## Background
A university laboratory studies how the sideways flexibility of a body decides whether a many-legged animal walks straight or turns. For this it needs a multi-segment centipede walking robot: six body segments in a row with a pair of legs each, joined by five undriven joints that bend sideways. The stiffness of the first joint is the variable under study.

## Goals
- Follow the laboratory's gait generator: 30 mm foot stroke, 10 mm lift, 0.29 s swing, 0.31 s stance, left and right half a cycle apart.
- Body joints 2 to 5: 40 N·mm/deg within a tenth, alike both ways, without free play.
- Body joint 1: near straight, adjustable from 15 N·mm/deg or less to 45 or more, within 5 s and while walking.
- The tightest planned curve bends a single body joint by 63°. The feet must then hold a sideways pull of 0.55 of their load on a dry laboratory floor.
- The front feet steer at least 30° each way.
- Every driven joint and body joint reports its angle.

## Constraints
- At most 1.6 m long when straight, without the tether.
- Mass 9.1 kg without the tether; no payload beyond its own equipment.
- One person picks it up by the middle.
- Motor power is 24 V, 15 A. Supply and control computer stay off the robot, on a tether.
- The front segment carries a laser scanner, 50 × 50 × 70 mm and 160 g, held by two M3 screws on the diagonal of a 40 mm square. It needs a clear 240° view.
- A single segment can be taken out for repair.
- Indoor use, dry and clean.
- One robot a year, from a small machine shop for laboratory apparatus. It makes no moulds or press tools, and one fitter assembles everything with hand tools.

**Design reasoning**

**One foot carries a segment**

Left and right legs are half a cycle apart and stance takes just over half the cycle, so most of the time one foot of each pair carries its segment. I estimate 2.0 kg for the head, 1.9 for the second segment, 1.58 for each of the next three and 1.48 for the tail. The head's foot therefore bears 20 N.

I take two links of 50 mm, with the hip 92 mm above the floor and the knee forward. At the end of stance the foot is 15 mm behind the hip and the knee 16.5 mm ahead of it, so the knee needs 20 N × 31.5 mm = 0.63 N·m. The fastest motion is the knee's at lift-off and touchdown, about 250°/s.

A size 5 strain wave gear of 100:1 gives 0.6 N·m rated and 1.4 peak. With a 21 mm, 6 W motor in line behind it, the joint would turn at 600°/s, which nobody needs, and the motor would give only half the torque. So the motor lies beside the gear and drives it through a 36:18 tooth belt. Now 10,000 rpm / 200 is 300°/s, and a current limit of 0.53 A corresponds to the gear's 1.4 N·m. The knee's 0.63 is just over the rating, but only at the end of stance.

The same drive serves 24 leg joints and two steering joints, which pays for drilling jigs even at one robot a year. Its housing is milled from 6061. Each pulley has a stem in a bearing just under the belt, because the motor's 2 mm shaft shouldn't carry the belt's 10 N on an overhang. Each link is a fork: the inner plate is screwed to the gear's output hub, and the outer plate runs on a 12 mm journal on the housing.

Only the front legs steer, through ±35°. Pulled sideways at a friction of 0.75, their feet put 20 N × 0.75 × 131 mm = 2.0 N·m on the steering axis. That would tilt the small gear's output, so a spindle in two bearings 14 mm apart takes it. With the foot's offset from the axis added, each sees less than 190 N, against 580 N static.

**Bending sideways without rolling**

A leaf spring between segments would be the simplest body joint. For 41 N·mm/deg over 150 mm, a steel leaf 30 mm high is about 0.9 mm thick, and it twists at only about 63 N·mm/deg. One foot of a middle segment pushes up with 15.5 N, 79 mm off centre. Even with a leaf at each end, the segment would roll by about 10°. I choose a pin hinge with a torsion coil round it.

The coil has 3 mm wire, 17.1 mm mean diameter and six turns. E·d⁴/(3888·D·n), with a little added for the free ends, gives 41 N·mm/deg. At 65° the wire sees about 1160 MPa including curvature, so it is stress relieved to work both ways. Cheek plates clamp both its legs, which removes the free play.

The pin is 5 mm and turns in two flanged bearings 33 mm apart. At 670 N static each, they hold 22 N·m. Picked up under the third segment, the rear half of the robot puts 17 N·m on the middle hinge. Picked up under the fourth, the front half puts 21 on it. That is close, so the place to grip is the rear end of the third segment, near the centre of gravity.

The hinge strips are laser-cut 6061. Bores, dowel holes and dowel slots are cut in one set-up, because the two bearings must line up across 30 mm of posts. Lugs meet notches in the strips at 65° each way.

The pitch follows from the curve and the length limit. The boxes are 100 mm long and 200 wide. At 250 mm pitch their corners are still 19 mm apart at 65°; at 200 mm they would collide, and at 300 mm the robot would be 1.63 m long.

**A stiffness that changes on the move**

Winding up a torsion coil shifts its rest angle but not its rate, and changing springs by hand can't be done while walking. So hinge 1 has no coil. The head's upper strip reaches 25 mm back past the hinge, and a tension spring runs from there to a post on the second segment. The spring is shortest when the body is straight, so it centres the joint, and moving the post changes its pull.

With 1.85 N/mm and 78 mm free length, taken between the posts' centres, a post 155 mm from the hinge gives 96 N and 96 × 155 × 25 / 130 = 2,870 N·mm/rad, or 50 N·mm/deg. At 114.5 mm the same sum gives 12. In a full bend the soft setting rises to about 20 on average, which the experiments must allow for.

The largest pull is 126 N, at the stiff end and 65°. A 6 × 1 ball screw moves the post, rated at 150 N and 17 mm/s, so the 40.5 mm take 2.4 s. The spring acts 45.5 mm above the screw, and a linear guide takes that 5.7 N·m. Two inductive switches trip 1 mm before the hard stops. This mechanism needs access and height, so the second segment is an open frame of plates instead of a box.

**Boxes that don't carry the body**

Segments 3 to 6 are U-shaped trays of 2 mm 5052, which takes the tight bends, under 1.5 mm covers. The trays can't carry the body's bending: 20 N·m on a 60 mm width of wall is about 500 MPa. In segments 3 to 5 an 8 mm milled spine therefore joins the two hinges, at 77 MPa in its 14 mm arch. The tail has a hinge at one end only and needs just clinch nuts.

Each segment has one driver board, and a power and a signal cable of its own. A shared bus would thin the bundle, but separate cables let me unplug one segment and keep motor current out of the signal return. The bundle hangs between the legs in sheet saddles, whose ties take the tether's pull. Each knee lead loops past the hip axis, where its length hardly changes. The current limits add up to 14 A.

**Building it and opening it**

Drives come first, then legs, then the legs under their decks. In the boxes, boards, spines and half hinges follow. The segments are joined on a flat table: push together, drop in the pin, fit the potentiometer below it, and clamp the coil's last leg. The tension spring is hooked on at its soft setting; cables, head roof and covers come last. To take a segment out, I unplug it, undo the pins and cheek plates at its ends, cut the cable ties and unscrew its saddle, which encloses the cables that run on; at hinge 1 the tension spring is unhooked first.

The motor encoders are incremental, so the robot is homed on a stand, each leg joint turning gently to its stop pin.

**Against the brief**

- Gait: speed met on paper, 250 of 300°/s; endurance with the knee briefly just over its rated torque is to be tested.
- Joints 2 to 5: 41 N·mm/deg calculated, where 36 to 44 is allowed, with clamped legs; each coil's rate is to be measured both ways.
- Joint 1: 12 to 50 N·mm/deg near straight by calculation, against 15 and 45, in 2.4 of 5 s. The soft end isn't shown yet, because the sum leaves out the initial tension of a close-wound spring. Much over 5 N of it would miss the 15, so the spring must be wound almost without it and its pull measured.
- 63° bend: the stops stand at 65° and the boxes clear. On the inside of the curve the knee drives reach past the hinge's midline toward the legs ahead, so leg clearance through the gait is to be tested.
- Grip: rubber caps should give about 0.75 against 0.55; to be tested on the actual floor.
- Steering: met, 35° each way against 30.
- Angles: met, with 27 encoders and five potentiometers.
- Length: met, 1.38 of 1.6 m, from the front knee drives to the tail's cover screws.
- Mass: missed. The segments add up to 10.1 kg, about 1 kg over. Twenty-six geared drives and the stiff hinges account for much of it. Shedding a kilogram would mean thinning parts all over the robot and working out their strength again, so I ask the laboratory: would 10.1 kg do?
- Lifting: missed. Under the third segment the middle hinge bears 17 N·m against 22, and a yellow label on the cover marks the grip there. Under the fourth it is 21, which leaves no room for a jerk. A label won't stop a hurried hand, so before release the middle hinge also needs bearings, pin and strips for twice that load. That is 42 N·m over 33 mm, or 1,270 N on each bearing. A ball bearing for that is about 22 mm across and the strips are only 24 wide, so a wider hinge has to be worked out, with its stops, sleeve and coil.
- Supply: met, 14 of 15 A with every motor at its limit; supply and computer stand off the robot.
- Scanner: met while the body is nearly straight; it stands on the head's roof, above the body behind it. Missed in tight curves, where the tail swings round and the tether rising from it enters the 240°. The tether must rise from the middle of the second segment's rear end instead: with the first joint at 65° it then stands about 40° off straight behind the scanner, where 60° each side is free. The way down for its 14 cables has still to be worked out: it must clear the hinge and the knee drives that swing in there, and the boxes behind must then be fed from the front. How far the tether's pull steers the body is to be tested.
- Repair: met, though cables that run on to other segments must be untied too.
- Making and use: met; no piece made here needs a mould or press tool, and all goes together by hand, with hand tools or a hand press. Belts and some boards lie open, which a dry, clean room allows.

Two of these changes aren't in the model yet: its middle hinge still has the weaker bearings, pin and strips, and its tether still rises from the tail.

Some weak spots stay open. There are no brakes, so the legs can sink when power goes; may they, or does the laboratory want brakes? A foot that jams at full friction asks about 1.7 N·m of its hip, and the current limit gives way first. With a thigh behind the plumb line, only the controller keeps the knee under 95° and clear of the hip's housing. The gait bends it to 81°, so a second knee stop between the two must be worked out before release.

design.py (build123d, millimetres) builds the pieces and their assembly, and ends with product, the parts list, where each made piece names the folder of its shop programs. Its other words: bodies: what moves as one, the first standing still; joins: how the copies of a body hold; joints: a tree, each at 0 in the pose drawn; stops: copies that meet at the end of a range; couples: gears, screws, belts and cables; springs: their two ends; cables: drawn only; order: each copy with the way it comes from, and how far; show: about six seconds of the product at work; yearly: how many are made in a year; spec: the ratings, loads, sizes and flows of such a product; drives: what moves each axis; balances: it walks, flies, swims or balances. Part 1 of 4:

FILE: design.py
"""Walking robot: six modules, twelve two-link legs, five sprung body hinges, the first of adjustable stiffness."""

import math
from collections import defaultdict

from build123d import *


# ---------------------------------------------------------------- sizes
# A module's frame: x forward, y left, z up from the floor, the hips at x = 0. Module 1 is the head.
PITCH = 250
DECK_Z = 107
BEND = {1: 9, 2: 14.5, 3: 21, 4: 7.5, 5: 7.5}
BEND_STOP = 65  # the tightest curve takes 63
UP, DOWN, FRONT, BACK, LEFT, RIGHT = (0, 0, 1), (0, 0, -1), (1, 0, 0), (-1, 0, 0), (0, 1, 0), (0, -1, 0)
BASE = (Align.CENTER, Align.CENTER, Align.MIN)
TOP = (Align.CENTER, Align.CENTER, Align.MAX)

# Threads and fits
THREAD_PITCH = {2: 0.4, 3: 0.5, 4: 0.7}
CLEARANCE = {2: 2.4, 3: 3.4, 4: 4.5}
SUNK_HEAD = {2: (4.5, 1.24), 3: (6.72, 1.86), 4: (8.96, 2.48)}  # ISO 10642: across, high
LEAD_IN = 0.3
PILOT_PLAY = 0.04
SEAT_PRESS, PUSH_PLAY = 0.01, 0.01  # outer rings are pressed into N7 seats, inner rings slide on
RING_PLAY = 0.02  # where a shaft has a third bearing in a motor or gear, retaining compound bonds the inner ring and lets it find that line
DOWEL_D, DOWEL_L, DOWEL_IN = 2, 6, 3  # locating dowels: pressed so deep into one piece, a push fit in the other
DOWEL_SLOT = (2.6, DOWEL_D + PILOT_PLAY)  # the second dowel of a pair stands in a slot that points at the first, so their distance may be 0.3 off either way
STOP_PIN_D, STOP_PIN_L, STOP_PIN_IN = 3, 10, 5  # the pins that leg and yaw joints home on
STOP_PIN_SEAT = STOP_PIN_D - SEAT_PRESS  # only its press holds an m6 pin, so the hole is reamed under size

# Gait
STROKE, LIFT, SWING_TIME, STANCE_TIME = 30, 10, 0.29, 0.31  # foot lift
TAIL_PHASE = 0.49

# Joint drive. Its frame: z outward along the joint, 0 on the housing's pulley side; x toward the motor.
HOUSING_W, HOUSING_T, HOUSING_NOSE, HOUSING_TAIL, HOUSING_FLOOR = 30, 16, 15, 46, 2.5
MOUNT_HALF, MOUNT_ROWS = 9, (-4.5, -12.5)
MOTOR_OFFSET = 28.4  # centre distance of a 112 mm belt on 36 and 18 teeth
TAKE_UP, SCREW_SLOT_W, GUIDE_PLAY = 0.6, 2.5, 0.1  # each motor slides so far either way in slots, and is clamped with its belt at 5 N a span
GEAR_SQUARE, GEAR_D, GEAR_L, GEAR_NOSE_D, GEAR_NOSE_L = 20.4, 26.5, 13, 19.5, 4  # size 5 strain wave gear
GEAR_PILOT_D, GEAR_PILOT_L, GEAR_PCD, GEAR_SHAFT_D, GEAR_RATIO = 16, 1, 23, 3, 100
FLANGE_D, FLANGE_Z, FLANGE_PCD, SPIGOT_D, SPIGOT_L = 13, -22, 9.8, 5, 1.5
GEAR_POCKET, GEAR_POCKET_R = (22.4, 21), 3.5
MOTOR_D, MOTOR_L, MOTOR_BOSS_D, MOTOR_PCD, MOTOR_SHAFT_D, ENCODER_L = 21, 29, 8, 17, 2, 7
MOTOR_POCKET_D, WEB_POCKET = 21.4, (16, 16)
MOTOR_SLOT = (MOTOR_POCKET_D + 2 * TAKE_UP, MOTOR_POCKET_D)
JOURNAL_D, LEG_BEARING_D, LEG_BEARING_W, SHOULDER_D, SHOULDER_H = 12, 18, 4, 13.6, 1  # bearing 6701ZZ
# Each pulley's stem runs in a bearing just under the belt: the large one in the housing's journal, the small one in the motor's nose.
# Of the belt's 10 N that bearing takes 14, and the motor's or gear's own bearing 4.5; the 2 mm shaft sees 30 MPa.
STEM_D, STEM_Z, STEM_BEARING_D, STEM_BEARING_W = 6, 1, 10, 3  # bearing MR106ZZ
JOURNAL_TOP, JOURNAL_BORE, JOURNAL_LIP, JOURNAL_RELIEF, NOSE_FLANGE_T = 12.5, 8.8, 0.7, 10.2, 1.5
JOURNAL_SEAT_Z, NOSE_SEAT_Z = JOURNAL_TOP - JOURNAL_LIP - STEM_BEARING_W, JOURNAL_TOP - STEM_BEARING_W
LOCK_Z, LOCK_HOLE, SHAFT_TIP = 7.5, 2.4, 9.5  # the pulleys' set screws are reached through a hole
MOTOR_FACE = -HOUSING_FLOOR - NOSE_FLANGE_T
NOSE_SLOT = (JOURNAL_D + GUIDE_PLAY + 2 * TAKE_UP, JOURNAL_D + GUIDE_PLAY)
PULLEY_Z, PULLEY_HUB_L, PULLEY_FACE, PULLEY_FLANGE_T, PULLEY_RIM = 7.5, 5.5, 7, 1, 3.5
BELT_PITCH, BELT_W, BELT_T, BELT_CORD = 2, 6, 1, 0.254  # S2M
BIG_TEETH, BIG_FLANGE_D, BIG_HUB_D = 36, 26, 12
SMALL_TEETH, SMALL_FLANGE_D, SMALL_HUB_D = 18, 15, 9
SHAFT_FLAT = 0.25
GEAR_SPOTS = [(sx * GEAR_PCD / 2 / math.sqrt(2), sy * GEAR_PCD / 2 / math.sqrt(2)) for sx in (1, -1) for sy in (1, -1)]
MOTOR_SPOTS = [(MOTOR_OFFSET, s * MOTOR_PCD / 2) for s in (1, -1)]
FLANGE_SPOTS = [(FLANGE_PCD / 2 * math.cos(math.radians(a)), FLANGE_PCD / 2 * math.sin(math.radians(a))) for a in (0, 120, 240)]
SIDE_MOUNTS = {s: [(x, s * HOUSING_W / 2, z) for x in (MOUNT_HALF, -MOUNT_HALF) for z in MOUNT_ROWS] for s in (1, -1)}
END_MOUNTS = [(HOUSING_TAIL, y, z) for y in (MOUNT_HALF, -MOUNT_HALF) for z in MOUNT_ROWS]
SIDE_MOUNT_DEPTH, END_MOUNT_DEPTH = 7, 6.5

# Leg links
LINK_L, LINK_W, LINK_HEAD_D = 50, 16, 22
HIP_Z, FACE_Y = DECK_Z - HOUSING_W / 2, 98.5
# Homing, on a stand and at low duty: each knee opens until its outer plate meets the stop pin, then each hip swings back to its pin, and each yaw link turns to its own.
# The encoders count from there. With a thigh behind the plumb line the controller keeps its knee under 95, clear of the hip's housing.
HOME = 35  # the pin stops a link so far past square to its housing, toward the motor
HIP_RANGE, KNEE_RANGE, YAW_RANGE = (-HOME, 55), (-HOME, 120), (-HOME, HOME)  # from the plumb line and from straight
HOME_Y = 12
HOME_X = (LINK_W + STOP_PIN_D) / 2 / math.cos(math.radians(HOME)) + HOME_Y * math.tan(math.radians(HOME))
HOME_SPOTS = {s: (HOME_X, s * HOME_Y, 0) for s in (1, -1)}  # the pin stands on the link's side
HUB_D, HUB_L = 20, 19
INNER_T, OUTER_T, OUTER_LIP, OUTER_LIP_D = 3, 4, 1, 16.6
INNER_Z = FLANGE_Z - HUB_L
OUTER_Z = SHOULDER_H + LEG_BEARING_W + OUTER_LIP - OUTER_T
CROSS_T, CROSS_PAD_W, CROSS_HALF, CROSS_TAP = 6, 26, 4.5, 8
LINK_END = LINK_L - HOUSING_W / 2
LINK_SPOTS = [(LINK_END - CROSS_T / 2, s * CROSS_HALF) for s in (1, -1)]
CROSS_ENDS = {way: [(x, s * CROSS_HALF, CROSS_T / 2) for s in (1, -1)] for way, x in ((FRONT, OUTER_Z), (BACK, INNER_Z))}
THIGH_MOUNTS = [(z, y) for z in MOUNT_ROWS for y in (MOUNT_HALF, -MOUNT_HALF)]
FOOT_D, FOOT_SEAT_D, FOOT_SEAT, FOOT_TAP = 12, 12.2, 1, 12.5
CAP_T, CAP_L, CAP_GRIP = 2, 12, 0.3  # a rubber cap grips the floor: friction about 0.75, where the tightest curve asks 0.55
FOOT_AT = (INNER_Z + OUTER_Z) / 2
FOOT_L = LINK_L + FOOT_D / 2 - LINK_END + FOOT_SEAT

# Head
HEAD_FRONT, HEAD_BACK, HEAD_W, HEAD_Z, HEAD_TOP = 50, -50, 88, 120, 196
FRONT_T, BACK_T, SIDE_T, ROOF_T = 2, 3, 6, 3
HEAD_WALL_H = HEAD_TOP - ROOF_T - HEAD_Z
HEAD_SCREW_Y = (HEAD_W - SIDE_T) / 2
HEAD_SCREW_Z = [HEAD_Z + HEAD_WALL_H / 2 + s * 19 for s in (1, -1)]
HEAD_WALL_SPOTS = [(s * HEAD_SCREW_Y, z) for s in (1, -1) for z in HEAD_SCREW_Z]
SPARE_SPOTS, SPARE_D = [(y, z) for y in (8.5, -8.5) for z in (140.5, 151)], 2.5
ROOF_SCREW_X = (HEAD_BACK + 12, HEAD_FRONT - 12)
ROOF_SPOTS = [(x, s * HEAD_SCREW_Y) for x in ROOF_SCREW_X for s in (1, -1)]
EDGE_TAP, ROOF_TAP = 7, 6
YAW_Y, YAW_Z = HEAD_W / 2 + HOUSING_TAIL, 162
YAW_MOUNTS = [(x, YAW_Z + z) for x in (MOUNT_HALF, -MOUNT_HALF) for z in MOUNT_ROWS]
HANGER_W, HANGER_T, HANGER_SEAT_T, HANGER_LUG_H, HANGER_BACK, HANGER_BORE = 20, 3.5, 5, 8, 13.5, (6, 3.2)
YAW_LINK_W, YAW_LINK_CORNER, YAW_LINK_BORE = 25, 1.5, (4.5, 6)
YAW_LINK_H = YAW_Z + FLANGE_Z - DECK_Z - HANGER_SEAT_T
# The yaw link turns in two bearings 6702ZZ, 14 apart, so that the foot's push bypasses the gear: 2.6 N m is 190 N on each, of 580 static
YAW_SHAFT_D, YAW_BEARING_D, YAW_BEARING_W, YAW_SHOULDER_D, YAW_LIP_D, YAW_SPACER_BORE = 15, 21, 4, 16.7, 20, 15.1
YAW_FOOT_H, YAW_SHOULDER_H, YAW_FLANGE_T, YAW_BLOCK_GAP = 9, 1, 4, 0.5
YAW_SEAT_L = YAW_LINK_H - YAW_FOOT_H - YAW_SHOULDER_H
YAW_BLOCK_Z = YAW_Z + FLANGE_Z - YAW_SEAT_L
YAW_BLOCK_H, YAW_FLANGE_H = YAW_Z - HOUSING_T - YAW_BLOCK_GAP - YAW_BLOCK_Z, YAW_Z - YAW_BLOCK_Z
YAW_BLOCK_BACK = -HOUSING_W / 2 - YAW_FLANGE_T
YAW_BLOCK_SPOTS = [(YAW_BLOCK_BACK, y, z - YAW_BLOCK_Z) for y, z in YAW_MOUNTS]
YAW_STOP_AT, YAW_NOTCH_X, YAW_NOTCH_R = (-14, 0, 0), -8.5, 3.5  # the flanks of a notch in the link meet a pin under the block
LUG_SPOTS = [(s * 5, HANGER_LUG_H / 2) for s in (1, -1)]
HANGER_SPOTS = [(x, FACE_Y + z - YAW_Y) for x in (MOUNT_HALF, -MOUNT_HALF) for z in MOUNT_ROWS]
SCANNER_W, SCANNER_BASE_H, SCANNER_RIM_H, SCANNER_H, SCANNER_D, SCANNER_TOP_D = 50, 38, 3, 70, 40, 35
SCANNER_SPOTS = [(20, 20), (-20, -20)]
BOOT_D, BOOT_TIP_D, BOOT_L = 10, 6, 20
BOOT_SPOTS = [(x, SCANNER_W / 2, 14) for x in (-14, 0)]

# Bridges. A half's frame: x from the hinge toward its module.
BRIDGE_L, BRIDGE_W, BRIDGE_Z = 75, 24, 132
STRIP_T, BEARING_STRIP_T, POST_T, POST_H, CHEEK_T = 3, 4, 6, 30, 2
NOSE_X, BLOCK_X = 12.5, 40
PIN_D, PIN_PLAY, PIN_HEAD_D, PIN_HEAD_T, PIN_SCREW_R = 5, 0.02, 14, 1.5, 4.9
# F625ZZ, 670 N static and 33 apart: the pair bears 22 N m; lifting the robot under module 3 puts 17 on the middle hinge, under module 4 it is 21
HINGE_BEARING_D, HINGE_BEARING_W, HINGE_FLANGE_D, HINGE_FLANGE_T, HINGE_RING_D = 16, 5, 18, 1, 7.5
STRIP_GAP, END_PLAY = 0.5, 0.2  # the sleeve stands between the two inner rings with this play
STEP = STRIP_T + HINGE_FLANGE_T + STRIP_GAP  # the front half of a bridge stands this much higher
LOW_MID = BRIDGE_Z + BEARING_STRIP_T + POST_H / 2
HIGH_MID = LOW_MID + STEP
STOP_W, STOP_TIP, NOTCH_R = 6, 9.9, 9.6  # a lug on each block meets a notch in the other half's strip; 14 N m there is the bearings' static load
POST_HALF, POST_TAP, ROOT_HALF = 6, 7, 8
NOSE_SCREW = ((NOSE_X + BLOCK_X - POST_T) / 2, 0)
BLOCK_SPOTS = [(BLOCK_X - POST_T / 2, s * POST_HALF) for s in (1, -1)]
ROOT_SPOTS = [(BRIDGE_L - POST_T / 2, s * POST_HALF) for s in (1, -1)]
CHEEK_EDGE, CHEEK_TAP = 3.5, 5
CHEEK_SPOTS = [(x, s * (POST_H / 2 - CHEEK_EDGE)) for x in (NOSE_X + CHEEK_EDGE, BLOCK_X - POST_T - CHEEK_EDGE) for s in (-1, 1)]
STRIP_DOWELS = [(NOSE_X + CHEEK_EDGE, 0), (BLOCK_X - POST_T / 2, 0)]  # in a strip's round hole and its slot, they keep the bores of a half's two strips in line
BLOCK_WINDOW, BLOCK_WINDOW_R = (16, 8), 3.5  # under the cheek plates
# Music wire, stress relieved so that it may be wound and unwound: 41 N mm/deg; 1160 MPa at the stops, 0.63 of its strength, and 540 in a walking curve of 30 degrees
COIL_WIRE, COIL_D, COIL_TURNS, COIL_PITCH, COIL_LEG = 3, 17.1, 6, 3.15, 26
NOSE_HALF = BRIDGE_W / 2 - CHEEK_T
LEG_SLOT_W, LEG_SLOT_L, LEG_PINCH = 3.4, 16, 0.1  # the slot is shallower than the wire, so the cheek plate clamps it
LEG_SLOT_Y = NOSE_HALF - COIL_WIRE + LEG_PINCH
LEG_SLOT_Z = -(COIL_TURNS * COIL_PITCH - STEP) / 2
SLEEVE_D, SLEEVE_BORE, SLEEVE_NOSE_L, SLEEVE_FIT_L, SLEEVE_PRESS = 9, 5.3, 1, 6, 0.04  # its foot is pressed through the lower pin strip
SLEEVE_L, SLEEVE_FOOT_L = POST_H - 2 * HINGE_FLANGE_T - END_PLAY, STRIP_T + STRIP_GAP
POT_SIZE, POT_TAIL, POT_EAR_T, POT_SHAFT_D, POT_FLAT, POT_ROTOR_D = (14, 11, 6), 6, 2, 4, 0.5, 8
POT_EAR_X, POT_EAR_HALF = 8, 10
POT_SPOTS = [(POT_EAR_X, 7.5), (POT_EAR_X, -7.5)]
PIN_SHANK_L = STRIP_T + BEARING_STRIP_T + POST_H + STEP
PIN_TIP_L = 5
SENSOR_BOARD = (BRIDGE_L - BLOCK_X + POST_T, 26)
SENSOR_HOLE_HALF = (BRIDGE_L - BLOCK_X) / 2
SENSOR_SOCKETS = {"pot": (-9, 0), "out": (9, 0)}

# Boxes
BOX_L, BOX_W, BOX_H = 100, 200, 68
CHASSIS_T, COVER_T, COVER_GAP, COVER_FLANGE, COVER_RELIEF = 2, 1.5, 0.3, 12, 0.8  # the cover is stiff enough to have its edges tumbled
COVER_HALF = BOX_L / 2 - CHASSIS_T - COVER_GAP
COVER_BOTTOM, COVER_FLANGE_Z = CHASSIS_T + 0.3, (2 * CHASSIS_T + 0.5, BOX_H - 2 * COVER_T - COVER_RELIEF)
COVER_SCREW_Y, COVER_SCREW_Z = 93, 38
GRIP_MODULE, GRIP_LABEL, GRIP_LABEL_X = 3, (20, 100, 0.2), -34  # marks where to pick the robot up, near its centre of gravity
HIP_SPOTS = [(x, s * (FACE_Y + z)) for s in (1, -1) for x in (MOUNT_HALF, -MOUNT_HALF) for z in MOUNT_ROWS]
GROMMET_SPOTS, GROMMET_HOLE, GROMMET_BORE, GROMMET_D, GROMMET_LIP = [(-28, 52), (-28, -52)], 18, 14, 22, 1.5
CLINCH_HOLE, CLINCH_BODY = {3: 4.2, 4: 5.4}, {3: (6.3, 1.5), 4: (7.9, 2)}  # self-clinching nuts
DSUB_Y, DSUB_Z, DSUB_FIX, DSUB_FLANGE = 35, 36, 47, (12.5, 53, 1)
DSUB_BODY, DSUB_CUTOUT = (10.7, 41.3), (11.4, 42.5)  # D-sub 25, IEC 60807 shell size 3: its rear shell, and the panel's cut-out
DSUB_SHELL, DSUB_DEPTH, PLUG_SIZE = (8, 38, 6), 10, (15, 40.6, 21)
JACK_AF, JACK_H, JACK_STUD, JACK_HOLE, PLUG_EAR_T = 4.8, 5, 6, 3.1, 1.5
# A spine joins the two bridges of a box, so that the body's bending bypasses its walls: 20 N m, lifted by the middle, is 77 MPa in the arch
SPINE_T, SPINE_TOP, SPINE_ARCH, SPINE_LEG, SPINE_R, SPINE_TAP = 8, 171, 14, 14, 6, 9
SPINE_HALF = BOX_L / 2 - CHASSIS_T
SADDLE_T, SADDLE_L, SADDLE_W, SADDLE_H, SADDLE_FOOT = 2, 20, 62, 48, 15
SADDLE_SPOTS = [(0, s * (SADDLE_W / 2 + 9)) for s in (1, -1)]

# Driver boards
BOARD_SIZE, BOARD_T, STANDOFF_H, STANDOFF_D = (80, 64), 1.6, 10, 4.2
BOARD_HOLES = [(x, y) for x in (35, -35) for y in (27, -27)]
SOCKET_X, PAIR_Y, TRIPLE_Y = 35, 10, 15.2
MOTOR_SOCKETS = {4: [(s * SOCKET_X, y) for s in (1, -1) for y in (PAIR_Y, -PAIR_Y)], 6: [(s * SOCKET_X, y) for s in (1, -1) for y in (TRIPLE_Y, 0, -TRIPLE_Y)]}
MOTOR_SOCKETS[5] = MOTOR_SOCKETS[6][:5]
HOST_SOCKET, POWER_SOCKET, POT_SOCKET, LIMIT_SOCKETS = (0, 0), (-22, 26), (-22, -27), [(13, -27), (23, -27)]
BOX_STANDOFFS = [(y, x) for x, y in BOARD_HOLES]
HEAD_BOARD_X = (HEAD_BACK + BACK_T + HEAD_FRONT - FRONT_T) / 2
HEAD_STANDOFFS = [(HEAD_BOARD_X + x, y) for x, y in BOARD_HOLES]
FRAME_BOARD_AT = (-2, 52)
FRAME_STANDOFFS = [(FRAME_BOARD_AT[0] + x, FRAME_BOARD_AT[1] + y) for x, y in BOARD_HOLES]

# Open frame of module 2
FRAME_BACK, FRAME_FRONT, FRAME_W, FRAME_TOP = -BOX_L / 2, PITCH / 2 - BLOCK_X, 180, 178
DECK_T, BULKHEAD_T, FRAME_T, FRAME_BAR, FRAME_LAP, WINDOW_R = 4, 6, 4, 8, 1.5, 3
DECK_TOP = DECK_Z + DECK_T
DECK_EAR, DECK_NECK = (18, 99), (44, 80)
DECK_WINDOWS = [(-36, -74, 40, -44), (51, 30, 73, 59), (-28, 44, 24, 72)]  # x0, y0, x1, y1
RAIL_BAR_Z = DECK_TOP + 4
GUSSETS = {"left": (12, 12), "right": (56, 40)}
SHOULDER_Z, BULKHEAD_TAB, BULKHEAD_HORN = 152, 16, (24, FRAME_TOP - FRAME_BAR)
BULKHEAD_WINDOW = (16, DECK_TOP + 11, 76, SHOULDER_Z - FRAME_BAR)  # y0, z0, y1, z1
BULKHEAD_X = {"rear": FRAME_BACK + BULKHEAD_T / 2, "front": FRAME_FRONT - BULKHEAD_T / 2}
BULKHEAD_FEET, FRAME_SCREW_Z = (-66, 0, 66), (DECK_TOP + 8, 156)
FRAME_SPOTS = [(x, z) for x in BULKHEAD_X.values() for z in FRAME_SCREW_Z]
DECK_SPOTS = [(x, y) for x in BULKHEAD_X.values() for y in BULKHEAD_FEET]
BULKHEAD_DOWEL_Y = (-54, 54)
DECK_SENSOR_AT = (62, 44.5)  # the sensor board of hinge 1 lies over a window
DECK_SENSOR_SPOTS = [(DECK_SENSOR_AT[0], DECK_SENSOR_AT[1] + s * SENSOR_HOLE_HALF) for s in (1, -1)]

# Stiffness adjuster
ANCHOR_R, ANCHOR_T, ANCHOR_TIP_D, PIN_RECESS_D = 25, 5, 12, 14.2
ANCHOR_TOP = HIGH_MID + POST_H / 2 + ANCHOR_T
NUT_X, NUT_STIFF, NUT_SOFT = 0, -30, 10.5  # the spring's post, 155 to 114.5 from hinge 1: 50 to 12 N mm/deg
NUT_TRAVEL, LIMIT_AHEAD = (-32, 12), 1  # the stops, and how far before them the limit switches trip
STOP_D, STOP_IN, STOP_Z, BOND_PLAY = 4, 4, 124, 0.05  # the nut carrier meets the end of a dowel, which is bonded into a blind hole and stands on its floor
SPOOL_D, SPOOL_H, SPOOL_BORE = 8, 11.4, 3.2
SPOOL_GROOVE_D, SPOOL_GROOVE_W, SPOOL_GROOVE_Z = 6, 2.4, 8
SPRING_WIRE, SPRING_D, SPRING_COILS, SPRING_FREE = 2, 17, 26, 78  # 1.85 N/mm
SCREW_Z, SCREW_D, SCREW_LEAD, SCREW_END_D = 138, 6, 1, 4  # ball screw 0601
SCREW_FLOAT = 0.5  # its rear shoulder stands so far off the tail bearing; the spring keeps the front one on the thrust bearing
NUT_D, NUT_L, NUT_FLANGE, NUT_HALF = 12, 11.5, (24, 16, 3.5), 9
RAIL_SIZE, RAIL_X, RAIL_PITCH, RAIL_BORE = (95, 9, 6.5), 4.5, 20, (6, 3.5)  # MGN9H
RAIL_SPOTS = [(RAIL_X + RAIL_PITCH * (k - 2), 0) for k in range(5)]
CARRIAGE_SIZE, CARRIAGE_TOP, CARRIAGE_TAP, CARRIAGE_AHEAD = (40, 20, 8), 10, 3, 17
CARRIAGE_STEEL, CARRIAGE_CAP_STEP = 29.9, 0.3  # the rest of its length is plastic end caps
CARRIAGE_SPOTS = [(CARRIAGE_AHEAD + x, y) for x in (8, -8) for y in (7.5, -7.5)]
CARRIER_Z = DECK_TOP + CARRIAGE_TOP
CARRIER_T, CARRIER_W, CARRIER_FOOT_T, CARRIER_TOP_W, CARRIER_TOE = 12, 26, 5.5, 12, 30
LIMIT_SIZE, LIMIT_Y, LIMIT_EYE = (23, 8, 7.4), 15, 7.5  # inductive, range 2.5: its eye, so far from its screw, sees the carriage's steel body across 1 of air
LIMIT_SPOTS = [(NUT_TRAVEL[k] + CARRIAGE_AHEAD + s * (CARRIAGE_STEEL / 2 - LIMIT_AHEAD - LIMIT_EYE), LIMIT_Y) for k, s in ((0, -1), (1, 1))]
THRUST_X, THRUST_T, THRUST_Y, THRUST_TOP, THRUST_FEET, THRUST_DOWEL_Y = 54, 8, (-44, 12), 152, (-38, 6), (-1, -31)
REAR_STOP_L = STOP_IN + NUT_TRAVEL[0] - CARRIER_T / 2 - FRAME_BACK - BULKHEAD_T
FRONT_STOP_L = STOP_IN + THRUST_X - NUT_TRAVEL[1] - CARRIER_TOE
# Dowels in the deck put the ball screw's two bearings in line; the rail is pushed against two more
RAIL_DOWELS = [(x, -(RAIL_SIZE[1] + DOWEL_D) / 2) for x in (-40, 50.5)]
BULKHEAD_DOWELS, THRUST_DOWELS = [(BULKHEAD_X["rear"], y) for y in BULKHEAD_DOWEL_Y], [(THRUST_X + THRUST_T / 2, y) for y in THRUST_DOWEL_Y]
THRUST_BEARING, TAIL_BEARING = (13, 5, 10.5), (9, 4, 7.6)  # 624 and 684: seat, width, lip's bore
GEARMOTOR_D, GEARMOTOR_L, GEARMOTOR_BOSS_D, GEARMOTOR_PCD = 22, 54, 10, 17
GEARMOTOR_SPOTS = [(-MOTOR_OFFSET, SCREW_Z + s * GEARMOTOR_PCD / 2) for s in (1, -1)]
GEARMOTOR_SLOT = (GEARMOTOR_BOSS_D + GUIDE_PLAY + 2 * TAKE_UP, GEARMOTOR_BOSS_D + GUIDE_PLAY)
THRUST_BELT_X = THRUST_X + THRUST_T + 1 - PULLEY_Z

# Harness
LEAD_D, SENSE_D, POWER_D, SIGNAL_D, JUMPER_D, SCANNER_LEAD_D = 3, 2.5, 4.5, 7, 5, 4
LANE_PITCH, TIED = 9, 0.8  # the bundle is five cables wide and three high; a strap draws it together
STRAP_W, STRAP_T, STRAP_PLAY, WRAP_W = 25, 1.5, 0.8, 40
TIE_W, TIE_T, TIE_SLOT = 4.8, 1.3, (5.5, 2)  # ties through each saddle take the pull of the tether
BUNDLE = {count: (count - 1) * LANE_PITCH * TIED + SIGNAL_D + 2 * STRAP_PLAY for count in (3, 5)}
TIE_SPOTS = [(0, s * (across + TIE_T) / 2) for across in BUNDLE.values() for s in (1, -1)]
# Three ties through the head's back take the weight and swing of its cables off the plugs
HEAD_TIE_Z, HEAD_TIE_Y, HEAD_TIE_SLOT, TIE_PLAY = 127, 24, (3, 5.5), 0.4
TRUNK_BUNDLE, LEAD_BUNDLE = (SIGNAL_D + POWER_D + 3 * TIE_PLAY, SIGNAL_D + 2 * TIE_PLAY), (3 * LEAD_D + 4 * TIE_PLAY, LEAD_D + 2 * TIE_PLAY)
HEAD_TIES = [("Lead tie", HEAD_TIE_Y, LEAD_BUNDLE), ("Trunk tie", 0, TRUNK_BUNDLE), ("Lead tie", -HEAD_TIE_Y, LEAD_BUNDLE)]
HEAD_TIE_SPOTS = [(y + s * (bundle[0] + TIE_T) / 2, HEAD_TIE_Z) for _, y, bundle in HEAD_TIES for s in (1, -1)]
CONNECTOR_SIZE = (55, 50, 34)


# ---------------------------------------------------------------- holes
def on_z(spots, z):
    return [(x, y, z) for x, y in spots]


def mouths(spots, out):
    return Locations(*[Plane(spot, z_dir=out).location for spot in spots])


def drilled(spots, out, d, depth):
    with mouths(spots, out):
        Cylinder(d / 2, depth, align=TOP, mode=Mode.SUBTRACT)


def core_depth(size, depth):
    return depth + 3 * THREAD_PITCH[size]


def tapped(spots, out, size, depth):
    """A blind thread, with its tap drill three pitches deeper."""
    drilled(spots, out, size, depth)
    drilled(spots, out, size - THREAD_PITCH[size], core_depth(size, depth))


def coned(spots, out, d, mouth):
    with mouths(spots, out):
        Cone(d / 2, mouth / 2, (mouth - d) / 2, align=TOP, mode=Mode.SUBTRACT)


def countersunk(spots, out, size, depth):
    drilled(spots, out, CLEARANCE[size], depth)
    coned(spots, out, CLEARANCE[size], SUNK_HEAD[size][0])


def seat(spots, out, d, depth):
    """A fitting bore with its lead-in."""
    drilled(spots, out, d, depth)
    coned(spots, out, d, d + 2 * LEAD_IN)


def dowelled(spots, out, d, depth):
    """A blind reamed hole, with its drill a little deeper."""
    seat(spots, out, d, depth + 0.3)
    drilled(spots, out, d - 0.2, depth + 0.8)


def slotted(spots, z, size, depth):
    """Slots along x, down from z."""
    with BuildSketch(Plane.XY.offset(z)) as slots:
        with Locations(*spots):
            SlotOverall(*size)
    extrude(slots.sketch, -depth, mode=Mode.SUBTRACT)


def dowel_slot(spot, out, depth, lead_in=True):
    """The seat of a pair's second dowel: close across, free along x."""
    face = Plane(spot, x_dir=FRONT, z_dir=out)
    with BuildSketch(face) as slot:
        SlotOverall(*DOWEL_SLOT)
    extrude(slot.sketch, -depth, mode=Mode.SUBTRACT)
    if lead_in:
        with BuildSketch(face.offset(-LEAD_IN)) as throat:
            SlotOverall(*DOWEL_SLOT)
        extrude(throat.sketch, LEAD_IN, taper=-45, mode=Mode.SUBTRACT)


def dowel_seats(pair, out, depth, blind=False):
    """A reamed hole for the first dowel of a pair, and a slot for the second."""
    (dowelled if blind else seat)(pair[:1], out, DOWEL_D + PUSH_PLAY, depth)
    dowel_slot(pair[1], out, depth + LEAD_IN * blind)


def spigot(origin, out, d, length):
    with mouths([origin], out):
        Cylinder(d / 2, length - LEAD_IN, align=BASE)
        with Locations((0, 0, length - LEAD_IN)):
            Cone(d / 2, d / 2 - LEAD_IN, LEAD_IN, align=BASE)


def disc(d, z0, z1, mode=Mode.ADD):
    with Locations((0, 0, z0)):
        Cylinder(d / 2, z1 - z0, align=BASE, mode=mode)


def block(x0, y0, z0, x1, y1, z1, mode=Mode.ADD):
    with Locations((x0, y0, z0)):
        Box(x1 - x0, y1 - y0, z1 - z0, align=Align.MIN, mode=mode)


def window(x0, y0, x1, y1):
    with Locations(((x0 + x1) / 2, (y0 + y1) / 2)):
        RectangleRounded(abs(x1 - x0), abs(y1 - y0), WINDOW_R, mode=Mode.SUBTRACT)


def mirrored(half):
    """A closed outline from its half at y > 0."""
    return half + [(x, -y) for x, y in reversed(half)]


# ---------------------------------------------------------------- legs
def lock_hole():
    """The way to a pulley's set screw, through the wall of a journal or nose."""
    drilled([(0, JOURNAL_D / 2, LOCK_Z)], LEFT, LOCK_HOLE, JOURNAL_D / 2)


def make_joint_housing():
    with BuildPart() as part:
        block(-HOUSING_NOSE, -HOUSING_W / 2, -HOUSING_T, HOUSING_TAIL, HOUSING_W / 2, 0)
        with BuildSketch(Plane.XY.offset(-HOUSING_T)):
            RectangleRounded(*GEAR_POCKET, GEAR_POCKET_R)
            with Locations((MOTOR_OFFSET, 0)):
                SlotOverall(*MOTOR_SLOT)
        extrude(amount=HOUSING_T - HOUSING_FLOOR, mode=Mode.SUBTRACT)
        chamfer([e for w in part.faces().sort_by(Axis.Z)[0].inner_wires() for e in w.edges()], LEAD_IN)
        with BuildSketch(Plane.XY.offset(-HOUSING_T)):
            with Locations((MOTOR_OFFSET / 2, 0)):
                RectangleRounded(*WEB_POCKET, GEAR_POCKET_R)
        extrude(amount=HOUSING_T - HOUSING_FLOOR, mode=Mode.SUBTRACT)
        disc(SHOULDER_D, 0, SHOULDER_H)
        spigot((0, 0, SHOULDER_H), UP, JOURNAL_D - PUSH_PLAY, JOURNAL_TOP - SHOULDER_H)
        drilled([(0, 0, -HOUSING_FLOOR)], DOWN, GEAR_PILOT_D, GEAR_PILOT_L)
        drilled([(0, 0, -HOUSING_FLOOR)], DOWN, JOURNAL_RELIEF, HOUSING_FLOOR + JOURNAL_SEAT_Z)
        drilled([(0, 0, JOURNAL_SEAT_Z)], DOWN, STEM_BEARING_D - SEAT_PRESS, STEM_BEARING_W)
        drilled([(0, 0, JOURNAL_TOP)], UP, JOURNAL_BORE, JOURNAL_LIP)
        lock_hole()
        slotted([(MOTOR_OFFSET, 0)], 0, NOSE_SLOT, HOUSING_FLOOR)
        slotted(MOTOR_SPOTS, 0, (SCREW_SLOT_W + 2 * TAKE_UP, SCREW_SLOT_W), HOUSING_FLOOR)
        countersunk(on_z(GEAR_SPOTS, 0), UP, 2, HOUSING_FLOOR)
        dowelled(HOME_SPOTS.values(), UP, STOP_PIN_SEAT, STOP_PIN_IN)
        drilled(SIDE_MOUNTS[1], LEFT, 3, SIDE_MOUNT_DEPTH)
        drilled(SIDE_MOUNTS[-1], RIGHT, 3, SIDE_MOUNT_DEPTH)
        tapped(END_MOUNTS, FRONT, 3, END_MOUNT_DEPTH)
    return part.part


NOSE_SPOTS = [(0, y, MOTOR_FACE) for _, y in MOTOR_SPOTS]


def make_motor_nose():
    """Centred on the motor's boss, it carries the small pulley's bearing and slides with the motor."""
    with BuildPart() as part:
        disc(MOTOR_D, MOTOR_FACE, -HOUSING_FLOOR)
        spigot((0, 0, -HOUSING_FLOOR), UP, JOURNAL_D, HOUSING_FLOOR + JOURNAL_TOP)
        drilled([(0, 0, JOURNAL_TOP)], UP, JOURNAL_BORE, JOURNAL_TOP + HOUSING_FLOOR - 1)
        seat([(0, 0, MOTOR_FACE)], DOWN, MOTOR_BOSS_D, JOURNAL_TOP)
        seat([(0, 0, JOURNAL_TOP)], UP, STEM_BEARING_D - SEAT_PRESS, STEM_BEARING_W)
        lock_hole()
        drilled(NOSE_SPOTS, DOWN, CLEARANCE[2], NOSE_FLANGE_T)
    return part.part


def make_output_hub():
    with BuildPart() as part:
        disc(HUB_D, 0, HUB_L)
        chamfer(part.edges().filter_by(GeomType.CIRCLE), LEAD_IN)
        spigot((0, 0, HUB_L), UP, SPIGOT_D - PILOT_PLAY, SPIGOT_L)
        spigot((0, 0, 0), DOWN, SPIGOT_D - PILOT_PLAY, SPIGOT_L)
        drilled(on_z(FLANGE_SPOTS, HUB_L), UP, CLEARANCE[2], HUB_L)
    return part.part


def link_outline():
    with BuildSketch() as outline:
        Circle(LINK_HEAD_D / 2)
        Rectangle(LINK_END, LINK_W, align=(Align.MIN, Align.CENTER))
        fillet(outline.vertices().filter_by_position(Axis.X, 1, LINK_HEAD_D / 2 - 1), LINK_HEAD_D / 2)
        fillet(outline.vertices().group_by(Axis.X)[-1], 1)
    return outline.sketch


def make_inner_plate():
    with BuildPart() as part:
        extrude(link_outline(), INNER_T)
        seat([(0, 0, INNER_T)], UP, SPIGOT_D, INNER_T)
        drilled(on_z(FLANGE_SPOTS, INNER_T), UP, CLEARANCE[2], INNER_T)
        drilled(on_z(LINK_SPOTS, INNER_T), UP, CLEARANCE[3], INNER_T)
    return part.part


def make_outer_plate():
    with BuildPart() as part:
        extrude(link_outline(), OUTER_T)
        seat([(0, 0, 0)], DOWN, LEG_BEARING_D - SEAT_PRESS, OUTER_T - OUTER_LIP)
        drilled([(0, 0, 0)], DOWN, OUTER_LIP_D, OUTER_T)
        drilled(on_z(LINK_SPOTS, 0), DOWN, CLEARANCE[3], OUTER_T)
    return part.part


def thigh_plate_outline():
    slope = (CROSS_PAD_W - LINK_W) / 2
    with BuildSketch() as outline:
        Polygon(*mirrored([(OUTER_Z, LINK_W / 2), (-1, CROSS_PAD_W / 2), (-HOUSING_T, CROSS_PAD_W / 2), (-HOUSING_T - slope, LINK_W / 2), (INNER_Z, LINK_W / 2)]), align=None)
        fillet(outline.vertices().group_by(Axis.X)[1], 6)
    return outline.sketch


def make_thigh_plate():
    with BuildPart() as part:
        extrude(thigh_plate_outline(), CROSS_T)
        drilled(on_z(THIGH_MOUNTS, CROSS_T), UP, CLEARANCE[3], CROSS_T)
        for way, spots in CROSS_ENDS.items():
            tapped(spots, way, 3, CROSS_TAP)
    return part.part


def make_foot_bar():
    with BuildPart() as part:
        block(INNER_Z, -LINK_W / 2, 0, OUTER_Z, LINK_W / 2, CROSS_T)
        seat([(FOOT_AT, 0, CROSS_T)], UP, FOOT_SEAT_D, FOOT_SEAT)
        drilled([(FOOT_AT, 0, CROSS_T)], UP, CLEARANCE[4], CROSS_T)
        for way, spots in CROSS_ENDS.items():
            tapped(spots, way, 3, CROSS_TAP)
    return part.part


def make_foot():
    r, tip, neck = FOOT_D / 2, FOOT_D / 2 - CAP_T, FOOT_L - CAP_L
    with BuildPart() as part:
        with BuildSketch(Plane.XZ):
            with BuildLine():
                Polyline((0, FOOT_L - CAP_T), (0, 0), (r - LEAD_IN, 0), (r, LEAD_IN), (r, neck), (tip, neck), (tip, FOOT_L - r))
                CenterArc((0, FOOT_L - r), tip, 0, 90)
            make_face()
        revolve(axis=Axis.Z)
        tapped([(0, 0, 0)], DOWN, 4, FOOT_TAP)
    return part.part


def yaw_link_outline():
    stop, back = math.radians(HOME), -YAW_LINK_W
    flank = lambda x: (x, STOP_PIN_D / 2 / math.cos(stop) - x * math.tan(stop))
    with BuildSketch() as outline:
        Rectangle(YAW_LINK_W, YAW_LINK_W)
        chamfer(outline.vertices(), YAW_LINK_CORNER)
        Polygon(*mirrored([flank(YAW_NOTCH_X), flank(back)]), align=None, mode=Mode.SUBTRACT)
        fillet(outline.vertices().filter_by_position(Axis.X, YAW_NOTCH_X - 0.1, YAW_NOTCH_X + 0.1), YAW_NOTCH_R)
    return outline.sketch


def make_yaw_link():
    with BuildPart() as part:
        extrude(yaw_link_outline(), YAW_FOOT_H)
        disc(YAW_SHOULDER_D, YAW_FOOT_H, YAW_LINK_H - YAW_SEAT_L)
        spigot((0, 0, YAW_LINK_H - YAW_SEAT_L), UP, YAW_SHAFT_D - RING_PLAY, YAW_SEAT_L)
        spigot((0, 0, YAW_LINK_H), UP, SPIGOT_D - PILOT_PLAY, SPIGOT_L)
        drilled(on_z(FLANGE_SPOTS, 0), DOWN, CLEARANCE[2], YAW_LINK_H)
        drilled(on_z(FLANGE_SPOTS, 0), DOWN, *YAW_LINK_BORE)
        tapped([(YAW_LINK_W / 2, y, z) for y, z in LUG_SPOTS], FRONT, 3, EDGE_TAP)
    return part.part


def make_yaw_block():
    """Holds the yaw link's bearings under the housing, to whose back it is screwed."""
    with BuildPart() as part:
        block(YAW_BLOCK_BACK, -YAW_LINK_W / 2, 0, YAW_LINK_W / 2, YAW_LINK_W / 2, YAW_BLOCK_H)
        block(YAW_BLOCK_BACK, -YAW_LINK_W / 2, 0, -HOUSING_W / 2, YAW_LINK_W / 2, YAW_FLANGE_H)
        seat([(0, 0, 0)], DOWN, YAW_BEARING_D - SEAT_PRESS, YAW_SEAT_L)
        drilled([(0, 0, 0)], DOWN, YAW_LIP_D, YAW_BLOCK_H)
        dowelled([YAW_STOP_AT], DOWN, STOP_PIN_SEAT, STOP_PIN_IN)
        drilled(YAW_BLOCK_SPOTS, BACK, CLEARANCE[3], YAW_FLANGE_T)
    return part.part


YAW_SPACER_D, YAW_SPACER_L = YAW_SHOULDER_D, YAW_SEAT_L - 2 * YAW_BEARING_W


def make_yaw_spacer():
    """Between the inner rings: it hands the leg's load up to the upper bearing, which lies against the block's lip."""
    with BuildPart() as part:
        disc(YAW_SPACER_D, 0, YAW_SPACER_L)
        disc(YAW_SPACER_BORE, 0, YAW_SPACER_L, Mode.SUBTRACT)
    return part.part


def make_hip_hanger():
    front, lug_top = HOUSING_NOSE + HANGER_T, HANGER_SEAT_T + HANGER_LUG_H
    with BuildPart() as part:
        with BuildSketch(Plane.XZ):
            Polygon((-HANGER_BACK, 0), (HOUSING_NOSE, 0), (HOUSING_NOSE, -HOUSING_W), (front, -HOUSING_W), (front, lug_top), (YAW_LINK_W / 2, lug_top),
                    (YAW_LINK_W / 2, HANGER_SEAT_T), (-HANGER_BACK, HANGER_SEAT_T), align=None)
        extrude(amount=HANGER_W / 2, both=True)
        drilled(on_z(HANGER_SPOTS, HANGER_SEAT_T), UP, CLEARANCE[3], HANGER_SEAT_T)
        drilled(on_z(HANGER_SPOTS, HANGER_SEAT_T), UP, *HANGER_BORE)
        drilled([(front, y, HANGER_SEAT_T + z) for y, z in LUG_SPOTS], FRONT, CLEARANCE[3], front - YAW_LINK_W / 2)
    return part.part


# ---------------------------------------------------------------- head; upright plates are drawn flat, their y being the height above the floor
def head_wall_outline():
    with BuildSketch() as outline:
        with Locations((0, HEAD_Z + HEAD_WALL_H / 2)):
            Rectangle(HEAD_W, HEAD_WALL_H)
    return outline.sketch


def make_head_front():
    with BuildPart() as part:
        extrude(head_wall_outline(), FRONT_T)
        drilled(on_z(HEAD_WALL_SPOTS, FRONT_T), UP, CLEARANCE[3], FRONT_T)
        drilled(on_z(SPARE_SPOTS, FRONT_T), UP, SPARE_D, FRONT_T)
    return part.part


def root_spots(mid):
    return [(0, mid + s * ROOT_HALF) for s in (1, -1)]


def head_back_outline():
    with BuildSketch() as outline:
        add(head_wall_outline())
        with Locations(*HEAD_TIE_SPOTS):
            RectangleRounded(*HEAD_TIE_SLOT, 0.5, mode=Mode.SUBTRACT)
    return outline.sketch


def make_head_back():
    with BuildPart() as part:
        extrude(head_back_outline(), BACK_T)
        drilled(on_z(HEAD_WALL_SPOTS, BACK_T), UP, CLEARANCE[3], BACK_T)
        drilled(on_z(root_spots(HIGH_MID), BACK_T), UP, CLINCH_HOLE[4], BACK_T)
    return part.part


HEAD_SIDE_X = (HEAD_BACK + BACK_T, HEAD_FRONT - FRONT_T)
HEAD_SIDE_TAPS = {BACK: [(HEAD_SIDE_X[0], z, SIDE_T / 2) for z in HEAD_SCREW_Z], FRONT: [(HEAD_SIDE_X[1], z, SIDE_T / 2) for z in HEAD_SCREW_Z]}
ROOF_TAPS = [(x, HEAD_Z + HEAD_WALL_H, SIDE_T / 2) for x in ROOF_SCREW_X]


def make_head_side():
    with BuildPart() as part:
        block(HEAD_SIDE_X[0], HEAD_Z, 0, HEAD_SIDE_X[1], HEAD_Z + HEAD_WALL_H, SIDE_T)
        drilled(on_z(YAW_MOUNTS, SIDE_T), UP, CLEARANCE[3], SIDE_T)
        for way, spots in HEAD_SIDE_TAPS.items():
            tapped(spots, way, 3, EDGE_TAP)
        tapped(ROOF_TAPS, LEFT, 2, ROOF_TAP)
    return part.part


def head_roof_outline():
    with BuildSketch() as outline:
        with Locations(((HEAD_FRONT + HEAD_BACK) / 2, 0)):
            Rectangle(HEAD_FRONT - HEAD_BACK, HEAD_W)
    return outline.sketch


def make_head_roof():
    with BuildPart() as part:
        extrude(head_roof_outline(), ROOF_T)
        countersunk(on_z(ROOF_SPOTS, ROOF_T), UP, 2, ROOF_T)
        drilled(on_z(SCANNER_SPOTS, ROOF_T), UP, CLEARANCE[3], ROOF_T)
        drilled(on_z(HEAD_STANDOFFS, ROOF_T), UP, STANDOFF_D, ROOF_T)
    return part.part


# ---------------------------------------------------------------- bridges
def strip_outline(length, notched=False):
    """A strip with a round end about the hinge; the flanks of the notch in its tip meet the other half's lug."""
    with BuildSketch() as outline:
        Circle(BRIDGE_W / 2)
        Rectangle(length, BRIDGE_W, align=(Align.MIN, Align.CENTER))
        if notched:
            stop = math.radians(BEND_STOP)
            apex = STOP_W / 2 / math.sin(stop)
            Polygon((apex, 0), *mirrored([(apex - BRIDGE_W / math.tan(stop), BRIDGE_W), (-BRIDGE_W, BRIDGE_W)]), align=None, mode=Mode.SUBTRACT)
            Circle(NOTCH_R)
            fillet([v for v in outline.vertices() if math.isclose(math.hypot(v.X, v.Y), NOTCH_R) and abs(v.Y) > STOP_W], 0.5)
    return outline.sketch


STRIP_SPOTS = [NOSE_SCREW] + BLOCK_SPOTS + ROOT_SPOTS


def pin_strip(upper):
    """The upper one takes the pin, the lower one the sleeve."""
    with BuildPart() as part:
        extrude(strip_outline(BRIDGE_L, notched=not upper), STRIP_T)
        seat([(0, 0, STRIP_T)], UP, PIN_D if upper else HINGE_RING_D - SLEEVE_PRESS, STRIP_T)
        drilled(on_z(STRIP_SPOTS, STRIP_T), UP, CLEARANCE[3], STRIP_T)
        dowel_seats(on_z(STRIP_DOWELS, 0 if upper else STRIP_T), DOWN if upper else UP, STRIP_T)
        if upper:
            drilled([(-PIN_SCREW_R, 0, STRIP_T)], UP, 2, STRIP_T)
    return part.part


def bearing_strip(upper, length):
    """The short upper strip lies under the anchor arm, so its first screw is sunk."""
    t = BEARING_STRIP_T
    with BuildPart() as part:
        extrude(strip_outline(length, notched=upper), t)
        seat([(0, 0, t)], UP, HINGE_BEARING_D - SEAT_PRESS, t)
        drilled(on_z([(x, y) for x, y in STRIP_SPOTS if x < length], t), UP, CLEARANCE[3], t)
        dowel_seats(on_z(STRIP_DOWELS, t), UP, t)
        if not upper:
            drilled(on_z(POT_SPOTS, t), UP, 2, t)
        elif length < BRIDGE_L:
            countersunk([(*NOSE_SCREW, 0)], DOWN, 3, t)
    return part.part


def make_upper_pin_strip():
    return pin_strip(True)


def make_lower_pin_strip():
    return pin_strip(False)


def make_upper_bearing_strip():
    return bearing_strip(True, BRIDGE_L)


def make_lower_bearing_strip():
    return bearing_strip(False, BRIDGE_L)


def make_upper_short_strip():
    return bearing_strip(True, BLOCK_X)


def make_lower_short_strip():
    return bearing_strip(False, BLOCK_X)


def anchor_outline():
    with BuildSketch() as outline:
        with BuildLine():
            Polyline((-ANCHOR_R, ANCHOR_TIP_D / 2), (-BRIDGE_W / 2, BRIDGE_W / 2), (BRIDGE_L, BRIDGE_W / 2), (BRIDGE_L, -BRIDGE_W / 2), (-BRIDGE_W / 2, -BRIDGE_W / 2), (-ANCHOR_R, -ANCHOR_TIP_D / 2))
            CenterArc((-ANCHOR_R, 0), ANCHOR_TIP_D / 2, 90, 180)
        make_face()
    return outline.sketch


def make_anchor_arm():
    """The head's upper strip, which reaches back past the hinge to carry the spring."""
    with BuildPart() as part:
        extrude(anchor_outline(), ANCHOR_T)
        drilled([(0, 0, ANCHOR_T)], UP, PIN_RECESS_D, ANCHOR_T - STRIP_T)
        seat([(0, 0, STRIP_T)], UP, PIN_D, STRIP_T)
        drilled([(-PIN_SCREW_R, 0, STRIP_T)], UP, 2, STRIP_T)
        drilled([(-ANCHOR_R, 0, ANCHOR_T)], UP, 3, ANCHOR_T)
        drilled(on_z(STRIP_SPOTS, ANCHOR_T), UP, CLEARANCE[3], ANCHOR_T)
        drilled([(*STRIP_DOWELS[0], ANCHOR_T)], UP, DOWEL_D + PUSH_PLAY, ANCHOR_T)
        dowel_slot((*STRIP_DOWELS[1], ANCHOR_T), UP, ANCHOR_T, lead_in=False)
    return part.part


BOARD_TAP = 5


def make_root_post():
    with BuildPart() as part:
        block(BRIDGE_L - POST_T, -BRIDGE_W / 2, -POST_H / 2, BRIDGE_L, BRIDGE_W / 2, POST_H / 2)
        countersunk([(BRIDGE_L - POST_T, y, z) for y, z in root_spots(0)], BACK, 4, POST_T)
        tapped(on_z(ROOT_SPOTS, POST_H / 2), UP, 3, POST_TAP)
        tapped(on_z(ROOT_SPOTS, -POST_H / 2), DOWN, 3, POST_TAP)
        tapped([(BRIDGE_L - POST_T / 2, -BRIDGE_W / 2, 0)], RIGHT, 2, BOARD_TAP)
    return part.part


def hinge_block():
    block(NOSE_X, -NOSE_HALF, -POST_H / 2, BLOCK_X, NOSE_HALF, POST_H / 2)
    block(BLOCK_X - POST_T, -BRIDGE_W / 2, -POST_H / 2, BLOCK_X, BRIDGE_W / 2, POST_H / 2)
    block(STOP_TIP, -STOP_W / 2, -POST_H / 2, NOSE_X, STOP_W / 2, STEP - POST_H / 2)
    with BuildSketch(Plane.XZ) as opening:
        with Locations(NOSE_SCREW):
            RectangleRounded(*BLOCK_WINDOW, BLOCK_WINDOW_R)
    extrude(opening.sketch, NOSE_HALF, both=True, mode=Mode.SUBTRACT)
    for s in (1, -1):
        tapped([(x, s * NOSE_HALF, z) for x, z in CHEEK_SPOTS], (0, s, 0), 3, CHEEK_TAP)
        tapped(on_z([NOSE_SCREW] + BLOCK_SPOTS, s * POST_H / 2), (0, 0, s), 3, POST_TAP)
        dowelled(on_z(STRIP_DOWELS, s * POST_H / 2), (0, 0, s), DOWEL_D, DOWEL_IN)

def make_spring_block():
    """The coil's leg is clamped in the slot by the cheek plate."""
    with BuildPart() as part:
        hinge_block()
        with BuildSketch(Plane.XZ.offset(LEG_SLOT_Y)):
            with Locations((NOSE_X, LEG_SLOT_Z)):
                SlotOverall(2 * LEG_SLOT_L, LEG_SLOT_W)
        extrude(amount=NOSE_HALF - LEG_SLOT_Y, mode=Mode.SUBTRACT)
        tapped([(BLOCK_X - POST_T / 2, -BRIDGE_W / 2, 0)], RIGHT, 2, BOARD_TAP)
    return part.part


def make_bulkhead_block():
    with BuildPart() as part:
        hinge_block()
        tapped([(BLOCK_X, y, z) for y, z in root_spots(0)], FRONT, 3, POST_TAP)
    return part.part


def cheek_outline():
    with BuildSketch() as outline:
        with Locations(((NOSE_X + BLOCK_X - POST_T) / 2, 0)):
            RectangleRounded(BLOCK_X - POST_T - NOSE_X - 0.4, POST_H - 0.4, 0.5)
    return outline.sketch


def make_cheek_plate():
    with BuildPart() as part:
        extrude(cheek_outline(), CHEEK_T)
        drilled(on_z(CHEEK_SPOTS, CHEEK_T), UP, CLEARANCE[3], CHEEK_T)
    return part.part


def make_hinge_pin():
    end = -PIN_SHANK_L - PIN_TIP_L
    with BuildPart() as part:
        disc(PIN_HEAD_D, 0, PIN_HEAD_T)
        chamfer(part.edges().filter_by(GeomType.CIRCLE).sort_by(Axis.Z)[-1], LEAD_IN)
        spigot((0, 0, 0), DOWN, PIN_D - PIN_PLAY, PIN_SHANK_L)
        spigot((0, 0, -PIN_SHANK_L), DOWN, POT_SHAFT_D - PILOT_PLAY, PIN_TIP_L)
        block(POT_SHAFT_D / 2 - POT_FLAT, -PIN_D, end, PIN_D, PIN_D, -PIN_SHANK_L, Mode.SUBTRACT)
        drilled([(-PIN_SCREW_R, 0, PIN_HEAD_T)], UP, CLEARANCE[2], PIN_HEAD_T)
    return part.part


def make_spring_sleeve():
    """Fast in the lower pin strip; its ends meet the bearings' inner rings, and its foot guides the pin."""
    with BuildPart() as part:
        disc(SLEEVE_D, SLEEVE_FOOT_L, SLEEVE_L - SLEEVE_NOSE_L)
        chamfer(part.edges().filter_by(GeomType.CIRCLE).sort_by(Axis.Z)[-1], LEAD_IN)
        spigot((0, 0, SLEEVE_FOOT_L), DOWN, HINGE_RING_D, SLEEVE_FOOT_L)
        spigot((0, 0, SLEEVE_L - SLEEVE_NOSE_L), UP, HINGE_RING_D, SLEEVE_NOSE_L)
        drilled([(0, 0, 0)], DOWN, PIN_D, SLEEVE_L)
        seat([(0, 0, SLEEVE_L)], UP, SLEEVE_BORE, SLEEVE_L - SLEEVE_FIT_L)
        coned([(0, 0, SLEEVE_FIT_L)], UP, PIN_D, SLEEVE_BORE)
    return part.part


def torsion_spring(bend):
    """A left-hand coil as it sits in a hinge that is turned by bend: the lower leg comes from the rear half, the upper one leaves for the front half."""
    r, turn, quarters = COIL_D / 2, 360 * COIL_TURNS - bend, 4 * COIL_TURNS
    with BuildPart() as part:
        with BuildLine():
            coil = Helix(COIL_PITCH * 360 * COIL_TURNS / turn, COIL_PITCH * COIL_TURNS, r, lefthand=True)
        with BuildSketch(Plane(coil @ 0, z_dir=coil % 0)):
            Circle(COIL_WIRE / 2)
        sweep(path=Wire([coil.edge().trim(k / quarters, (k + 1) / quarters) for k in range(quarters)]), is_frenet=True)
        for end, way in ((0, -1), (1, 1)):
            with BuildSketch(Plane(coil @ end, z_dir=coil % end)):
                Circle(COIL_WIRE / 2)
            extrude(amount=COIL_LEG, dir=Vector((coil % end).X, (coil % end).Y, 0).normalized() * way)
    return part.part


# The four torsion springs are one part; each is drawn as its hinge has opened it
def make_second_spring():
    return torsion_spring(BEND[2])


def make_third_spring():
    return torsion_spring(BEND[3])


def make_rear_spring():
    return torsion_spring(BEND[4])


def make_sensor_board():
    with BuildPart() as part:
        Box(*SENSOR_BOARD, BOARD_T, align=BASE)
        drilled([(s * SENSOR_HOLE_HALF, 0, BOARD_T) for s in (1, -1)], UP, 2.2, BOARD_T)
    return part.part


# ---------------------------------------------------------------- boxes; z = 0 is the chassis's underside
def channel(plane, width, height, t, low=0):
    """The section of a sheet bent to a U, its inner radius one thickness; a negative height opens it downward."""
    way = math.copysign(1, height)
    with BuildSketch(plane) as section:
        for inset, mode in ((0, Mode.ADD), (t, Mode.SUBTRACT)):
            with Locations((0, low + height)):
                RectangleRounded(width - 2 * inset, 2 * (abs(height) - inset), 2 * t - inset, mode=mode)
        with Locations((0, low + height + way * abs(height) / 2)):
            Rectangle(2 * width, abs(height), mode=Mode.SUBTRACT)
    return section.sketch


COVER_SPOTS = [(s * COVER_SCREW_Y, COVER_SCREW_Z) for s in (1, -1)]
DSUB_SPOTS = [(0, s * DSUB_FIX / 2) for s in (1, -1)]
WALL_HOLES = {FRONT: root_spots(LOW_MID - DECK_Z), BACK: root_spots(HIGH_MID - DECK_Z)}


def on_wall(spots, way):
    return [(way[0] * BOX_L / 2, y, z) for y, z in spots]


def jack_spots(socket_y):
    return on_wall([(socket_y, DSUB_Z + z) for _, z in DSUB_SPOTS], FRONT)


def chassis(socket_y, bridges):
    with BuildPart() as part:
        extrude(channel(Plane.XZ, BOX_L, BOX_H, CHASSIS_T), BOX_W / 2, both=True)
        drilled(on_z(HIP_SPOTS, 0), DOWN, CLEARANCE[3], CHASSIS_T)
        drilled(on_z(GROMMET_SPOTS, 0), DOWN, GROMMET_HOLE, CHASSIS_T)
        drilled(on_z(BOX_STANDOFFS, 0), DOWN, STANDOFF_D, CHASSIS_T)
        drilled(on_z(SADDLE_SPOTS, 0), DOWN, CLINCH_HOLE[3], CHASSIS_T)
        for way in (FRONT, BACK):
            drilled(on_wall(COVER_SPOTS, way), way, CLEARANCE[3], CHASSIS_T)
        for way in bridges:
            drilled(on_wall(WALL_HOLES[way], way), way, CLEARANCE[4] if BACK in bridges else CLINCH_HOLE[4], CHASSIS_T)
        drilled(jack_spots(socket_y), FRONT, JACK_HOLE, CHASSIS_T)
        with BuildSketch(Plane.YZ.offset(BOX_L / 2)):
            with Locations((socket_y, DSUB_Z)):
                RectangleRounded(*DSUB_CUTOUT, 2)
        extrude(amount=-CHASSIS_T, mode=Mode.SUBTRACT)
    return part.part


CHASSIS = {"Chassis": (DSUB_Y, (FRONT, BACK)), "Tail chassis": (-DSUB_Y, (FRONT,))}  # where the socket stands, and which walls carry a bridge; the tail has clinch nuts in place of a spine


def make_chassis():
    return chassis(*CHASSIS["Chassis"])


def make_tail_chassis():
    return chassis(*CHASSIS["Tail chassis"])
